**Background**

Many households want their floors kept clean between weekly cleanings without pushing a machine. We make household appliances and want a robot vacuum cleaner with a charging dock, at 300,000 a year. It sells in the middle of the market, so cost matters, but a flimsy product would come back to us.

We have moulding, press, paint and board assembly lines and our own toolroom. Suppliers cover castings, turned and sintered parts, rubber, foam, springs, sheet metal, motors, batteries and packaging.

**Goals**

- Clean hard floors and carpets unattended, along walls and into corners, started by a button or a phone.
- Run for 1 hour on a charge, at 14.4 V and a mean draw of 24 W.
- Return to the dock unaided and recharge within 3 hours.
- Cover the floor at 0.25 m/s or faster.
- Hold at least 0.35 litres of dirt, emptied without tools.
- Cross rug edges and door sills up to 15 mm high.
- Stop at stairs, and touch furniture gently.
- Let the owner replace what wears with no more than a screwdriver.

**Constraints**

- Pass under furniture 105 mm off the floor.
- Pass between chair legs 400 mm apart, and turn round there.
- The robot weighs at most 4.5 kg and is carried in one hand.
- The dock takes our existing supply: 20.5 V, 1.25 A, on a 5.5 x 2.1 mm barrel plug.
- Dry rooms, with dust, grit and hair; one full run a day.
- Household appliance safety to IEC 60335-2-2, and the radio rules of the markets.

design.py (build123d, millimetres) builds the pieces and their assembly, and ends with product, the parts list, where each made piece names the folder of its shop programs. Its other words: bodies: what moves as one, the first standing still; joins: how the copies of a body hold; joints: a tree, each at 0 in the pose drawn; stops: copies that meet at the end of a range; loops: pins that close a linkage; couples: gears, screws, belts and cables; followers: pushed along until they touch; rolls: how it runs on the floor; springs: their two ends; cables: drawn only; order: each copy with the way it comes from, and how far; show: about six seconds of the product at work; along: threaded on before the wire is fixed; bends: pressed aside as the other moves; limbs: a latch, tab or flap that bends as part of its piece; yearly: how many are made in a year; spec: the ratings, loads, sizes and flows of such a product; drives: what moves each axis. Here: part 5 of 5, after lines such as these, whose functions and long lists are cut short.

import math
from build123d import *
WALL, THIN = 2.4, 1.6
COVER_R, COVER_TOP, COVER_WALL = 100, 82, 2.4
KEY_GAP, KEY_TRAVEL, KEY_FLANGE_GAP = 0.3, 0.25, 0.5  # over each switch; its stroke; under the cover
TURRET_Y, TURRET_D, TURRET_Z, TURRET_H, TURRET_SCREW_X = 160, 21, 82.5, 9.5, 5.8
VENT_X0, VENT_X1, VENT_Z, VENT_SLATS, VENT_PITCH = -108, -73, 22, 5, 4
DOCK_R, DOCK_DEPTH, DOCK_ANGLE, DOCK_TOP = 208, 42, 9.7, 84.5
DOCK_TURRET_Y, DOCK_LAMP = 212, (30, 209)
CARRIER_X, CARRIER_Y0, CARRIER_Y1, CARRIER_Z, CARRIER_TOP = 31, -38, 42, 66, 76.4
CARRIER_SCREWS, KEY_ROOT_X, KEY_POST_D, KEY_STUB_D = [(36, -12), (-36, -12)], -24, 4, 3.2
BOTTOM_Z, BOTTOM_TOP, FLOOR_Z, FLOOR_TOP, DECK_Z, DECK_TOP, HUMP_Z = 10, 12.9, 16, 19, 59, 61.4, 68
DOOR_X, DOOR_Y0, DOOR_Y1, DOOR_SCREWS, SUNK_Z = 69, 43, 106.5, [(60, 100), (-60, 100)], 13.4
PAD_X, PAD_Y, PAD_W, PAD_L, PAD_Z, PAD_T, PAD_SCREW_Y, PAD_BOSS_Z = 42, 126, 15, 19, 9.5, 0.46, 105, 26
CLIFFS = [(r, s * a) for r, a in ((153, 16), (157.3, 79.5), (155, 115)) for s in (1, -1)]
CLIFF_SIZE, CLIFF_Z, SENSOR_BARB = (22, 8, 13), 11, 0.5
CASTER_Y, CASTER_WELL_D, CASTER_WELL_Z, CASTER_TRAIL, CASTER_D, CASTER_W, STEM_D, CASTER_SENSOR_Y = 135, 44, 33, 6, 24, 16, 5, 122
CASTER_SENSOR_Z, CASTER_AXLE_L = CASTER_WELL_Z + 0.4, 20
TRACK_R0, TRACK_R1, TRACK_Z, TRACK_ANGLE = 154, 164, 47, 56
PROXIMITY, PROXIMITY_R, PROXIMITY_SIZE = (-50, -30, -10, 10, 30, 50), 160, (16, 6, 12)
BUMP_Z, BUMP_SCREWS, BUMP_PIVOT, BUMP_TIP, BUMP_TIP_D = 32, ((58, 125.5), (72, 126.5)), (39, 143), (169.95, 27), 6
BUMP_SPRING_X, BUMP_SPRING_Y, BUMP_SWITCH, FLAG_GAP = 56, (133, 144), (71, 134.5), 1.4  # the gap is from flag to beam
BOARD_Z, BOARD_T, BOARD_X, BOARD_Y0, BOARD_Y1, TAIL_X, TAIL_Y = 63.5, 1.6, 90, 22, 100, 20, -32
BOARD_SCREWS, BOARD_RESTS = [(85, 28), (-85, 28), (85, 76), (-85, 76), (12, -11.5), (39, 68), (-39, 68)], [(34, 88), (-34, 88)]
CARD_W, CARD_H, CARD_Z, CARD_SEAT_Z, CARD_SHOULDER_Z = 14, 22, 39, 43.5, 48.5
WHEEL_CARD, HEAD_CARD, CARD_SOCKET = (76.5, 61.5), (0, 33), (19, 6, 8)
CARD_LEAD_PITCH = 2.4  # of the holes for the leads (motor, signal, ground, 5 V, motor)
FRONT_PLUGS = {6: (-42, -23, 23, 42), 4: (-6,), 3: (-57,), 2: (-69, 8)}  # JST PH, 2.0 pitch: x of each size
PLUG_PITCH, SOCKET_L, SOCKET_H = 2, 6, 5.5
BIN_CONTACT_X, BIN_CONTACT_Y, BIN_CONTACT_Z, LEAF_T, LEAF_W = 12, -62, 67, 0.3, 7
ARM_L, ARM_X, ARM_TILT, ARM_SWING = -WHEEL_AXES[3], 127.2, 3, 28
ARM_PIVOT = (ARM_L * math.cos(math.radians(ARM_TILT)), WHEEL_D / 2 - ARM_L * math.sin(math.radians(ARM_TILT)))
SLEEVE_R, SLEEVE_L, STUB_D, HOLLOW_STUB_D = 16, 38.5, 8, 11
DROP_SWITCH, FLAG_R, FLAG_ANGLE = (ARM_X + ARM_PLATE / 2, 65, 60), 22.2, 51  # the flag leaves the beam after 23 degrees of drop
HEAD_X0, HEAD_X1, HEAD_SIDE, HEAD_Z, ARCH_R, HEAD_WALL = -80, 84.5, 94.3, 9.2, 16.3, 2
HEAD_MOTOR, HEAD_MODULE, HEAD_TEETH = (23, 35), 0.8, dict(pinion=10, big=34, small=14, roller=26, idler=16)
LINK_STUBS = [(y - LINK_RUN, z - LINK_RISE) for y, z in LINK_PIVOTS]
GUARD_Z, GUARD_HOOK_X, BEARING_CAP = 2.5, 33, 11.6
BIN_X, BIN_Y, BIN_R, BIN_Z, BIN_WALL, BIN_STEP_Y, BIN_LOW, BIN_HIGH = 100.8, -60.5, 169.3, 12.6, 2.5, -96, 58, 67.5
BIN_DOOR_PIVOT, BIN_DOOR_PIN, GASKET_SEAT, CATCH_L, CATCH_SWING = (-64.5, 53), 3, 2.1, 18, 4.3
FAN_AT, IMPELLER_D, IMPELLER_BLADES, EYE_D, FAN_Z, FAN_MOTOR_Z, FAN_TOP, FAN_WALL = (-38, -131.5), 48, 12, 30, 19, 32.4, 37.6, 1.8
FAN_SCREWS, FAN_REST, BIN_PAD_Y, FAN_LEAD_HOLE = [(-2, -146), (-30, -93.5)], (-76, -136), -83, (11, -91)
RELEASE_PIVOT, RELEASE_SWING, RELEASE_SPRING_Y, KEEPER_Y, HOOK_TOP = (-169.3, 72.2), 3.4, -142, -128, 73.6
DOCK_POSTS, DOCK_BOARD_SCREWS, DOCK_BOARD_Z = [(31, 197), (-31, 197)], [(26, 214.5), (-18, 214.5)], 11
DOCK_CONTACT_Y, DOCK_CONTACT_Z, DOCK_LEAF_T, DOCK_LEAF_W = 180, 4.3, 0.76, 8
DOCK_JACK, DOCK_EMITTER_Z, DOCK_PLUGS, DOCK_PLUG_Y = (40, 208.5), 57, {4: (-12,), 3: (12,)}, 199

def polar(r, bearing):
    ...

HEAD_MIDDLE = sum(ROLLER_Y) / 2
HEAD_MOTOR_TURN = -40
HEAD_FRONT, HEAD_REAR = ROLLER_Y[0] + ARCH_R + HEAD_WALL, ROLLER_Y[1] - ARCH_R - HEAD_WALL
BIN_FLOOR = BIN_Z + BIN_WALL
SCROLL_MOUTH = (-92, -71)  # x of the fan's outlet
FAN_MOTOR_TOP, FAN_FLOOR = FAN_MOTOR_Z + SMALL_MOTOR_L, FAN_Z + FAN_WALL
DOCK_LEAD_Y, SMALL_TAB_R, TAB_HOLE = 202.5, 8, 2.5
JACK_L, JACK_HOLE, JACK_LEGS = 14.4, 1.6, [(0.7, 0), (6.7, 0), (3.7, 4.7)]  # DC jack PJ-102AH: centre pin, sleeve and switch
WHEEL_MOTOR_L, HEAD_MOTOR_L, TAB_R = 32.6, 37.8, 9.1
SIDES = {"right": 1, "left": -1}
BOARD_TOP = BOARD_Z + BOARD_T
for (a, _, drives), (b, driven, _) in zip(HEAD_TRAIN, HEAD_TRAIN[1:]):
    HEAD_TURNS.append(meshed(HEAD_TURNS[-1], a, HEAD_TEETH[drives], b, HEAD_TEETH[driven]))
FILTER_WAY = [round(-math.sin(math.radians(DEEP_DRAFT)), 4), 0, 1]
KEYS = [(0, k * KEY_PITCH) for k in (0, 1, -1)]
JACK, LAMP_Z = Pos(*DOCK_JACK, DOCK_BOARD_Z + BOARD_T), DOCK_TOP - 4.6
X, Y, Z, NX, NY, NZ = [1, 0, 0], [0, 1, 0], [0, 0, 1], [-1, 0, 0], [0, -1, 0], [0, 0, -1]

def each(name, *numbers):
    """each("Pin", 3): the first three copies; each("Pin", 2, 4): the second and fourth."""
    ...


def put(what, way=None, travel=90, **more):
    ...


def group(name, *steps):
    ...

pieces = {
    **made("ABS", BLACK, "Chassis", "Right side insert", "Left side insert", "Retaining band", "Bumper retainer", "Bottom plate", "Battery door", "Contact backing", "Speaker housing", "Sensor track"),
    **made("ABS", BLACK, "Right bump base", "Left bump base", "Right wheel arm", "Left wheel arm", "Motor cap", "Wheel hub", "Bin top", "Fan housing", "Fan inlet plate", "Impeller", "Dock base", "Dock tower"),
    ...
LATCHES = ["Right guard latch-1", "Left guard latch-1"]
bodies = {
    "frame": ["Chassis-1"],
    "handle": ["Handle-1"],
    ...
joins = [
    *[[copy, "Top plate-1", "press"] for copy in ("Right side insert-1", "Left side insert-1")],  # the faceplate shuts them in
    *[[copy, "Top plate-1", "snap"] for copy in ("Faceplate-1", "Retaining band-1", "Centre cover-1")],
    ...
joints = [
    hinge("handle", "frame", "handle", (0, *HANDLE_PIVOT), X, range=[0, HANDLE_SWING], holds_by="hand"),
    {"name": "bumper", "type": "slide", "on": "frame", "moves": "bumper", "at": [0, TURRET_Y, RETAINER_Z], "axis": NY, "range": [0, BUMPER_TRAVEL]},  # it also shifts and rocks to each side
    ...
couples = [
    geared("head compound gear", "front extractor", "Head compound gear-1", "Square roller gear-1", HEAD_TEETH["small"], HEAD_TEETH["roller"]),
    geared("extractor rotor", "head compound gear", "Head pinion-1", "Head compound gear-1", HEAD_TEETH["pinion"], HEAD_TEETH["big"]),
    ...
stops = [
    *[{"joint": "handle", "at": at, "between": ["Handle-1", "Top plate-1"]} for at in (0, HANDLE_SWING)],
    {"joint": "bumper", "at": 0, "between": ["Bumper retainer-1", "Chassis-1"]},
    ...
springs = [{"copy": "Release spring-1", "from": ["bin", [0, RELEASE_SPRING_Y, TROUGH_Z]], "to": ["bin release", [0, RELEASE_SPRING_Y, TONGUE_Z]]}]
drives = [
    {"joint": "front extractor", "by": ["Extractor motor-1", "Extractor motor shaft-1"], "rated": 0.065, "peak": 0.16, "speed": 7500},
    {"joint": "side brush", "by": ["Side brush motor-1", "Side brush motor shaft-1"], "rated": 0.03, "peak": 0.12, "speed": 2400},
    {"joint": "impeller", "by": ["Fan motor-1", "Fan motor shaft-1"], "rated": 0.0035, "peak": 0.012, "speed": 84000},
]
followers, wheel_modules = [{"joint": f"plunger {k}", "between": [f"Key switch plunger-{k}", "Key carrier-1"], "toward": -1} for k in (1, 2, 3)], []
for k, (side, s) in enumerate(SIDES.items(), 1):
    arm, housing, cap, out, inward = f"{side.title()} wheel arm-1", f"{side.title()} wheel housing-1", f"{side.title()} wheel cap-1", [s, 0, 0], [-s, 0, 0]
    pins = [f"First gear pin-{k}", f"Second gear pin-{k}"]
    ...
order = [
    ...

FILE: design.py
    group("bumper", put("Bumper-1"), put("Bumper window-1", Z, 50), put("Infrared receiver-1", Z, 15), put("Turret lens-1", Z, 15), put("Turret cap-1", Z, 15), put(each("Turret screw", 2), NZ)),  # it lies ahead of the robot on its lead until the top plate is on
    put("@main board", Z), put(each("Board screw", len(BOARD_SCREWS)), Z), put([*each("Sensor plug", 4), *each("Power plug", 2), "Four-way plug-1", "Three-way plug-1"], path=[[0, 6, 0], [0, 0, 30]]),
    put([*each("Sensor plug", 5, 6), "Power plug-3"], path=[[0, -6, 0], [0, 0, 30]]),
    put("Key carrier-1", Z), put(each("Key carrier screw", 2), Z), put("Clean key-1", Z), put(each("Ring key", 2), Z),
    group("top plate", put("Top plate-1"), put("Upper film-1", NZ, 70)), put("@top plate", Z), put(each("Top plate screw", 14), Z), put(["Right side insert-1", "Left side insert-1"], Z),
    put("Handle-1", Z), *[put(f"Handle clamp-{k}", path=[[-19 * s, 0, 0], [0, 0, 30]]) for k, s in enumerate(SIDES.values(), 1)], put(each("Handle screw", 2), Z), put("Centre cover-1", Z, 30), put("Faceplate-1", Z, 30), put("Retaining band-1", Z, 30),
    put("@bumper", Y, 190), put("Bumper retainer-1", NZ, 30), put(each("Retainer screw", 10), NZ, 30),
    *wheel_modules,
    *[group(f"{place} extractor", put(f"Extractor axle-{k}"), put(f"{place.title()} extractor-1", X, 170), put(end, NX, 20), put(f"Idle end-{k}", X, 20), put(f"Bearing cap-{k}", X, 20))
      for k, place, end in ((1, "front", "Square drive end-1"), (2, "rear", "Hex drive end-1"))],
    group("guard", put("Guard-1"), put(LATCHES, NY, 20), put(each("Guard latch screw", 2), NZ, 20)),
    group("head", put("Head housing-1"), put("Inlet-1", Z, 30), put(each("Inlet screw", 2), Z, 30), put("Dirt sensor-1", Z, 30), put("Head end plate-1", X, 20), put(each("Head end screw", 2), X, 20),
          put("Gearbox case-1", NX, 20), put(each("Head end screw", 3, 4), NX, 20), put(["Extractor motor-1", "Extractor motor shaft-1"], path=[[16, 0, 0], [0, 40, 0]]), put(each("Extractor motor screw", 2), NX, 20), put(each("Head gear pin", 3), NX, 20),
          *[put(gear, NX, 25) for gear in ("Square roller gear-1", "Hex roller gear-1", *each("Head idler", 2), "Head compound gear-1", "Head pinion-1", "Gearbox cover-1")], put(each("Gearbox screw", 3), NX, 20),
          *[put(f"@{place} extractor", path=[[4.4, 0, 0], [0, 0, -45]]) for place in ("front", "rear")], put("@guard", path=[[0, 1.2, 0], [0, 0, -30]], turn={"at": [0, HEAD_FRONT + 0.6, HEAD_Z + 2], "axis": X, "angle": 5}), put(each("Head link", 1, 3), X, 10), put(each("Head link", 2, 4), NX, 10)),
    group("head module", put("Head frame-1"), put("@head", NZ, 60), put(each("Link pin", 1, 3, 5), X, 10), put(each("Link pin", 2, 4, 6), NX, 10), put("Duct-1", NY, 40), put("Module card-3", Z, 30), put("Card pin-3", Y, 15)),
    put("@head module", NZ), put(each("Head frame screw", 4), NZ),
    group("side brush module", put("Brush case-1"), put(["Side brush motor-1", "Side brush motor shaft-1"], Z, 30), put("Brush motor board-1", Z, 10),
          *[put(part, NZ, 25) for part in ("Brush gear pin-1", "Brush pinion-1", "Brush compound gear-1", "Brush output gear-1", "Brush cover-1")], put(each("Brush cover screw", 2), NZ, 20)),
    put("@side brush module", NZ), put(each("Brush module screw", 2), NZ),
    group("caster wheel", put("Caster wheel-1"), put("Caster mark-1", X, 20), put("Caster axle-1", X, 30)),
    group("caster", put("Caster fork-1"), put("Caster stem-1", NZ, 50), put("@caster wheel", NZ, 30)),
    group("fan", put("Fan housing-1"), put(["Fan motor-1", "Fan motor shaft-1"], Z, 30), put("Impeller-1", NZ, 20)),
    group("filter", put("Filter frame-1"), put("Filter pleats-1", [-1, 0, FILTER_WAY[0]], 25), put("Filter gasket-1", NX, 20)),
    group("bin door", put("Bin door-1"), put("Mouth gasket-1", Y, 10)),
    group("bin top", put("Bin top-1"), put(each("Bin contact pad", 2), Z, 20)),  # the fan's leads are soldered under the pads before it goes on
    group("bin", put("Bin base-1"), put("Fan inlet plate-1", Z, 60), put("@fan", Z, 60), put(each("Fan screw", 2), Z, 60), put("@bin door", Z, 60), put("@bin top", Z, 70), put(each("Bin screw", 4), Z, 20),
          put("@filter", FILTER_WAY, 60), put("Filter door-1", Z, 20), put("Filter door pin-1", Y, 25),
          put("Release spring-1", Z, 20), put("Bin release-1", path=[[0, -3.4, -0.35], [0, 0, 20]], turn={"at": [0, *RELEASE_PIVOT], "axis": X, "angle": 6}), put("Release screw-1", Z, 20)),
    put("@bin", NZ),  # in use it slides in from the rear, and its latch rides under the top plate
    put("Bottom plate-1", NZ, 40), put(each("Bottom plate screw", 4), NZ, 30), put("@caster", NZ), put(["Battery-1", *each("Battery terminal", 4)], NZ),
    put("Battery door-1", path=[[0, 1.3, 0], [0, 0, -30]], turn={"at": [0, DOOR_Y0, BOTTOM_Z], "axis": NX, "angle": 25}), put(each("Battery door screw", 2), NZ, 30),
    group("side brush", put(each("Bristle tuft", 3)), put("Side brush arms-1", Z, 20), put("Side brush hub-1", NZ, 20)), put("@side brush", NZ, 20), put("Side brush screw-1", NZ, 20),
    group("dock top", put("Dock top-1"), put("Dock beacon-1", Z, 15), put("Dock lamp-1", NZ, 15), put("Turret lens-2", Z, 15), put("Turret cap-2", Z, 15), put(each("Dock turret screw", 2), NZ, 15)),
    group("dock tower", put("Dock tower-1"), put("Dock emitter-1", NY, 15), put("@dock top", Z, 20)),  # its two plugs hang out below, and go in before it is lowered
    group("dock board", put("Dock board-1"), put(["Dock socket-1", "Four-way socket-2", "Three-way socket-2"], Z, 15)),
    group("dock", put("Dock base-1"), put(each("Dock contact", 2), NZ, 15), put(each("Dock contact screw", 2), NZ, 15), put("@dock board", Z), put(each("Dock board screw", 2), Z),
          put(["Four-way plug-2", "Three-way plug-2"], path=[[0, -6, 0], [0, 0, 30]]), put("@dock tower", Z), put(each("Dock tower screw", 2), NZ, 20), put(each("Dock foot", 4), NZ, 20), put("Dock plug-1", X, 20)),
    put("@dock", Y, 90),
]


def wire(colour, *way, d=1.2, body="frame"):
    """A lead through the points; a name among them is the body that carries the points after it."""
    stations = []
    for item in way:
        if isinstance(item, str):
            body = item
        else:
            stations.append((body, Vector(item)))
    legs = [(b - a).normalized() for (_, a), (_, b) in zip(stations, stations[1:])]
    ways = [(a + b).normalized() for a, b in zip(legs[:1] + legs, legs + legs[-1:])]
    return {"d": d, "finish": f"{colour} rubber", "through": [[on, [round(v, 2) for v in at], [round(v, 3) for v in along]] for (on, at), along in zip(stations, ways)]}


def on_side(s, *way):
    return [item if isinstance(item, str) else (s * item[0], *item[1:]) for item in way]


def front_plug(x):
    return (x, BOARD_Y1 + 2.4, BOARD_TOP + 2.7), (x, BOARD_Y1 + 6, BOARD_TOP + 2.4)


def rear_plug(x):
    return (x, BOARD_Y0 - 2.4, BOARD_TOP + 2.7), (x, BOARD_Y0 - 7, BOARD_TOP + 2.7)


def dock_plug(x):
    z = DOCK_BOARD_Z + BOARD_T + 2.7
    return (x, DOCK_PLUG_Y - 2.4, z), (x, DOCK_PLUG_Y - 6, z + 2.5), (x, DOCK_PLUG_Y - 6, z + 12)


# Supply rails
#   DOCK 20.5 V 1.25 A: dock cord, dock board, dock contacts, charging contacts, front 2-way plug, charger on the main board
#   the charger steps it down to 1 A, then holds 16.8 V, ends the charge and watches the pack's thermistor by itself; it wakes a flat pack
#   VBAT 14.4 V, 1.7 A running, 7.8 A if all drives peak at once: protected battery, four bronze leaves, 8 A fuse on the main board
#   3.3 V 0.4 A for controller and radio, from a step-down converter that battery or dock feeds; 5 V 0.5 A for sensors and speaker, off at rest
# Drivers and inputs, all on the main board
#   wheel motors, 1.5 A peak: an H-bridge each; with the encoder and the wheel-drop switch they are wired to the module's card
#   extractor motor, 2.5 A peak: an H-bridge; with the dirt sensor it is wired to the head's card
#   side brush motor, 0.8 A peak: an H-bridge, through two contact springs
#   fan motor, 1.5 A peak: a low-side switch, through the rear 2-way plug and the bin's contacts; plus is the left one
#   the controller reads the currents of extractors, side brush and fan: at a jam it reverses the brush, and then stops
#   six proximity sensors: the outer front 6-way plugs; front cliff sensors, bump switches and caster sensor: the inner ones
#   side and rear cliff sensors: the rear 6-way plugs; turret: the 3-way plug; docking receiver: the 4-way plug; speaker: a 2-way plug
#   in the dock, the left and the right beam send different codes (3-way plug); beacon and lamp share the 4-way plug
#   The clean key, a hanging wheel or a cliff stops all drives
CLIFF_TOP, POLES, CARD_PAD_Z = CLIFF_Z + CLIFF_SIZE[2] + 1.5, ((1, "red"), (-1, "black")), CARD_Z + 3
cables = []
for (side, s), (_, pole), (_, fan_pole) in zip(SIDES.items(), POLES, POLES[::-1]):
    (py, pz), card_x, stub = ARM_PIVOT, WHEEL_CARD[0] - BOARD_T / 2, ARM_X - SLEEVE_L
    for a, x, via in zip(PROXIMITY[3:], (38, 42, 46), ((35, 128), (48, 124), (57, 119))):
        cables.append(wire("white", *on_side(s, *front_plug(x), (*via, 68), (*polar(148, a - 1.5), 68.6), (*polar(157.2, a), 66.8), (*polar(PROXIMITY_R, a), TRACK_Z + 2 + PROXIMITY_SIZE[2])), d=1.6))
    over_deck = lambda k: [*rear_plug(54 + 4 * k), (66 + k, 2 + 3 * k, 66.6), (78 + k, -8 + 2 * k, 66.6), (86 + 3 * k, -16, 68), (95 + 3 * k, -50, 68.4), (112, -63 + 4 * k, 64)]
    cables += [
        wire("yellow", *on_side(s, *front_plug(23), (22, 114, 61), (20, 127, 48), (27, 137, 39), (30, 144, 31), (36, 148.5, CLIFF_TOP)), d=1.6),
        *[wire(colour, *on_side(s, *front_plug(FRONT_PLUGS[6][2] + s * PLUG_PITCH * (3.5 - way)), (28.5 + 2.4 * k, 113.5 - 1.2 * k, 65.6), (37 + k, 116 - k, 59), (52, 115 - 1.1 * k, 46), (62.3 + 1.1 * k, 119, 33), (64.3 + 1.1 * k, 127, 26), (69 + 2 * k, 133, 26.5),
                                (BUMP_SWITCH[0] + 2.4 * k, BUMP_SWITCH[1], BUMP_Z - 0.6)), d=1)
          for way, k, colour in ((1, 1.5 * s, "orange"), (2, 0.5 * s, "white"), (4, -0.5 * s, "blue"), (6, -1.5 * s, "black"))],  # 5 V, emitters, signal, ground
        wire("yellow", *on_side(s, *over_deck(0), (130, -65, 48), (*polar(*CLIFFS[4]), CLIFF_TOP)), d=1.6),
        wire("yellow", *on_side(s, *over_deck(1), (136, -58, 62), (150, -51, 61), (155, -36, 59.6), (154, -14, 59.4), (154.5, 9, 59.6), (154.5, 23, 50), (*polar(*CLIFFS[2]), CLIFF_TOP)), d=1.6),
        wire(pole, *front_plug(FRONT_PLUGS[2][1] + s), (4 + 4 * s, 112, 58), *on_side(s, (16, 108, 38), (29, 109, 24), (37, 112.3, FLOOR_TOP + 0.4 + PAD_T))),
        wire(pole, *front_plug(FRONT_PLUGS[2][0] + s), (-72 + s, 111, 59), (-82 + s, 99, 43), (-90 + 0.6 * s, 92, 32), (-90 + 0.6 * s, 92, 26), (-90 + 2 * s, 92.5, FLOOR_TOP + 3.2), d=1),
        wire(fan_pole, *rear_plug(-39 + s), (-44 + s, -10, 68.4), (-41 + s, -40, 68.4), (-24, -53 + s, 68.4), *[(-2, -58, 68.6)] * (s > 0), (s * BIN_CONTACT_X - 2, BIN_CONTACT_Y + 3.4, BIN_CONTACT_Z + LEAF_T)),
        wire(fan_pole, *on_side(s, (*FAN_LEAD_HOLE, BIN_LOW - PAD_T), (*FAN_LEAD_HOLE, 53)), (7 * s - 6, -100, 48), (FAN_AT[0] + 8 * s + 6, -113 + 2 * s, 54), (FAN_AT[0] + SMALL_TAB_R * s, -119.5, 62),
             (FAN_AT[0] + SMALL_TAB_R * s, -124, FAN_MOTOR_TOP + 2.2), (FAN_AT[0] + SMALL_TAB_R * s, FAN_AT[1] + 1.2, FAN_MOTOR_TOP + 2.2), body="bin"),
        *[wire(colour, *on_side(s, (DROP_SWITCH[0], DROP_SWITCH[1] + 1.2 * k, DROP_SWITCH[2]), (126, 65 + 1.2 * k, 62.4), (119, 65 + 1.2 * k, 62.4), (108, 64.5 + 1.2 * k, 57), (86, 63 + 1.2 * k, 57), (81.4, 62 + 1.6 * k, 56.1), (79.6, 61.6 + 2 * k, 54), (card_x + BOARD_T, WHEEL_CARD[1] + CARD_LEAD_PITCH * k, CARD_Z + 13)), d=1)
          for k, colour in ((1, "blue"), (0, "black"), (-1, "white"))],
        wire(pole, (HEAD_X0 + HEAD_MOTOR_L + 4.5, *Vector(HEAD_MOTOR) + Vector(s * TAB_R, 0).rotate(Axis.Z, HEAD_MOTOR_TURN))[:3], (-26, 22 + 6 * s, 31 - 6 * s), "frame", (-7 - 4 * s, 24.5 + 0.5 * s, 30 - s), (-2 * CARD_LEAD_PITCH * s, HEAD_CARD[1] - BOARD_T / 2, CARD_PAD_Z), body="head"),
        wire(pole, (20 + 2 * s, -14.1, 41.7), (18 + 2 * s, 0, 42), "frame", (6 - 2 * s, 18, 38 + s), (-CARD_LEAD_PITCH * (s > 0), HEAD_CARD[1] - BOARD_T / 2, CARD_PAD_Z), d=0.8, body="head"),
        wire(pole, *on_side(s, (PAD_X - 2, 185.3, DOCK_CONTACT_Z), (33, 185.3, 1.8), (11, 185.3, 1.6), (1.1, 191, 1.6), (1.1, 196, 7), (1.6, 196.6, 13.4), (2.4, 200, 16), (3, DOCK_LEAD_Y, DOCK_BOARD_Z + BOARD_T)), body="dock"),
        wire(pole, *dock_plug(DOCK_PLUGS[4][0] - 2 + s), (-9 + s, 203, 48), (0.6 * s, DOCK_TURRET_Y - 5, 76), (0.6 * s, DOCK_TURRET_Y - 5, DOCK_TOP), (0.6 * s, DOCK_TURRET_Y - 2, DOCK_TOP + 1.6), d=0.8, body="dock"),
        wire(pole, *dock_plug(DOCK_PLUGS[4][0] + 2 + s), (4 + s, 205, 42), (27 + s, 209, 62), (DOCK_LAMP[0] + 1.25 * s, DOCK_LAMP[1], LAMP_Z - 4), d=0.8, body="dock"),
    ]
    for k, colour in enumerate(("red", "white", "black", "orange", "blue")):  # motor and encoder, round the magnet and through the hollow stub
        y = (k - 2) * 1.05
        way = (ARM_X - WHEEL_MOTOR_L - 1.6, py + 8, pz - y * 2), (stub - 0.8, py + 7, pz - y * 1.7), (stub - 2.4, py + 2, pz - y), (stub - 6, py + 0.5, pz - y)
        cables.append(wire(colour, *on_side(s, *way, "frame", (card_x + 2, py + y, pz + 1), (card_x - 2.4, py + 2.4 + 1.8 * y, CARD_Z - 1.4), (card_x, WHEEL_CARD[1] + CARD_LEAD_PITCH * (k - 2), CARD_PAD_Z)), d=1, body=f"{side} arm"))
cables += [
    wire("white", *front_plug(19), (14, 114, 62), (6, 121, 54), (4, CASTER_SENSOR_Y, CASTER_SENSOR_Z + CLIFF_SIZE[2] + 1.5), d=1.6),
    wire("white", *front_plug(FRONT_PLUGS[3][0]), (-54, 112, 63), (-38, 116, 62.5), (-16, 122, 62.5), (-8, 138, 60), (0, 149, 66), "bumper", (0.5, 154, 75), (0, TURRET_Y - 5, TURRET_Z - 0.5), (0, TURRET_Y - 2, TURRET_Z + 1.4), d=1.6),
    wire("white", *front_plug(FRONT_PLUGS[4][0]), (-6, 125, 67), (-5.5, 148, 68.6), (-5, 157.2, 66.8), (-4, PROXIMITY_R, TRACK_Z + 2 + PROXIMITY_SIZE[2]), d=1.6),
    *[wire(colour, *dock_plug(DOCK_PLUGS[3][0] + PLUG_PITCH * k), (8 + 2 * k, 199, 44), (2 + 2 * k, 199, DOCK_EMITTER_Z - 3), (2 * k, DOCK_R - DOCK_DEPTH / 2 + 7, DOCK_EMITTER_Z), d=0.8, body="dock") for k, colour in ((-1, "red"), (0, "black"), (1, "green"))],
    wire("black", (DOCK_JACK[0] + JACK_L + 24, DOCK_JACK[1], DOCK_BOARD_Z + BOARD_T + 6.5), (98, 206, 15), (130, 181, 2), (174, 156, 1.6), (215, 154, 1.6), (248, 147, 1.6), (330, 120, 1.6), d=3.2, body="dock"),
]

product = {
    "name": "Robot vacuum cleaner with charging dock",
    "yearly": 300000,
    "pieces": pieces,
    "bodies": bodies,
    "joins": joins,
    "joints": joints,
    "stops": stops,
    "loops": [{"between": [f"link {k}", "head"], "at": [s * (HEAD_SIDE + 2), *LINK_STUBS[level]], "axis": X} for k, s, level in ((2, -1, 0), (3, 1, 1), (4, -1, 1))],
    "couples": couples,
    "followers": followers,
    "springs": springs,
    "limbs": [{"name": name, "of": "Key carrier-1", "box": [[KEY_ROOT_X, y - 5.5, BOARD_TOP + 4], [7, y + 5.5, COVER_TOP]], "at": [KEY_ROOT_X, y, CARRIER_TOP - THIN / 2], "axis": Y,
               "range": [0, round(math.degrees((KEY_GAP + KEY_TRAVEL) / (KEY_STUB_D / 2 - KEY_ROOT_X)), 1)], "with": [key]}
              for name, key, (_, y) in zip(("clean key", "dock key", "spot key"), ("Clean key-1", *each("Ring key", 2)), KEYS)]
             + [{"name": "door catch", "of": "Bin base-1", "box": [[-CATCH_L, BIN_DOOR_PIVOT[0] + 0.6, BIN_Z - 1], [3.5, BIN_Y + 1, BIN_FLOOR + 2]], "at": [-CATCH_L, BIN_Y - 1.4, BIN_Z + BIN_WALL / 2], "axis": Y, "range": [0, CATCH_SWING]}],
    "bends": [*[["Duct-1", other] for other in ("Head frame-1", "Mouth gasket-1", "Chassis-1")], *[[f"Dock contact-{k}", f"Charging contact-{k}"] for k in (1, 2)],
              *[[f"Battery contact-{k}", f"Battery terminal-{k}"] for k in (1, 2, 3, 4)], *[[tuft, other] for tuft in each("Bristle tuft", 3) for other in ("Dock base-1", "Dock contact-1")],
              *[[f"Bin contact spring-{k}", other] for k in (1, 2) for other in ("Bin top-1", f"Bin contact pad-{k}")]],
    "rolls": {"along": Y, "wheels": [["right wheel", "Tyre-1"], ["left wheel", "Tyre-2"], ["caster wheel", "Caster wheel-1"]]},
    "drives": drives,
    "cables": cables,
    "order": order,
    "show": [
        {"move": {"roll": -220, "dock": 220}, "seconds": 1.5},
        {"move": {"roll": -420, "dock": 420, "front extractor": 1080, "side brush": 720, "impeller": 2160}, "seconds": 1.5, "steady": True},
        {"move": {"roll": -120, "dock": 120, "front extractor": 2880, "side brush": 1800, "impeller": 5760, "head float": 12}, "seconds": 2.2, "steady": True},
        {"move": {"bumper": 4.5, "head float": 0, "front extractor": 3240, "side brush": 2160, "impeller": 6480}, "seconds": 0.4},
        {"move": {"roll": 0, "dock": 0, "bumper": 0}, "seconds": 1},
    ],
    "spec": {"size": [353, None, None], "grams": 3930, "volts": 14.4, "watts": 24, "run_hours": 1,
             "flows": [{"of": "air", "in": [0, HEAD_MIDDLE, GUARD_Z + 1], "out": [sum(SCROLL_MOUTH) / 2, -152.5, VENT_Z + VENT_PITCH + 1.1]}]},
}
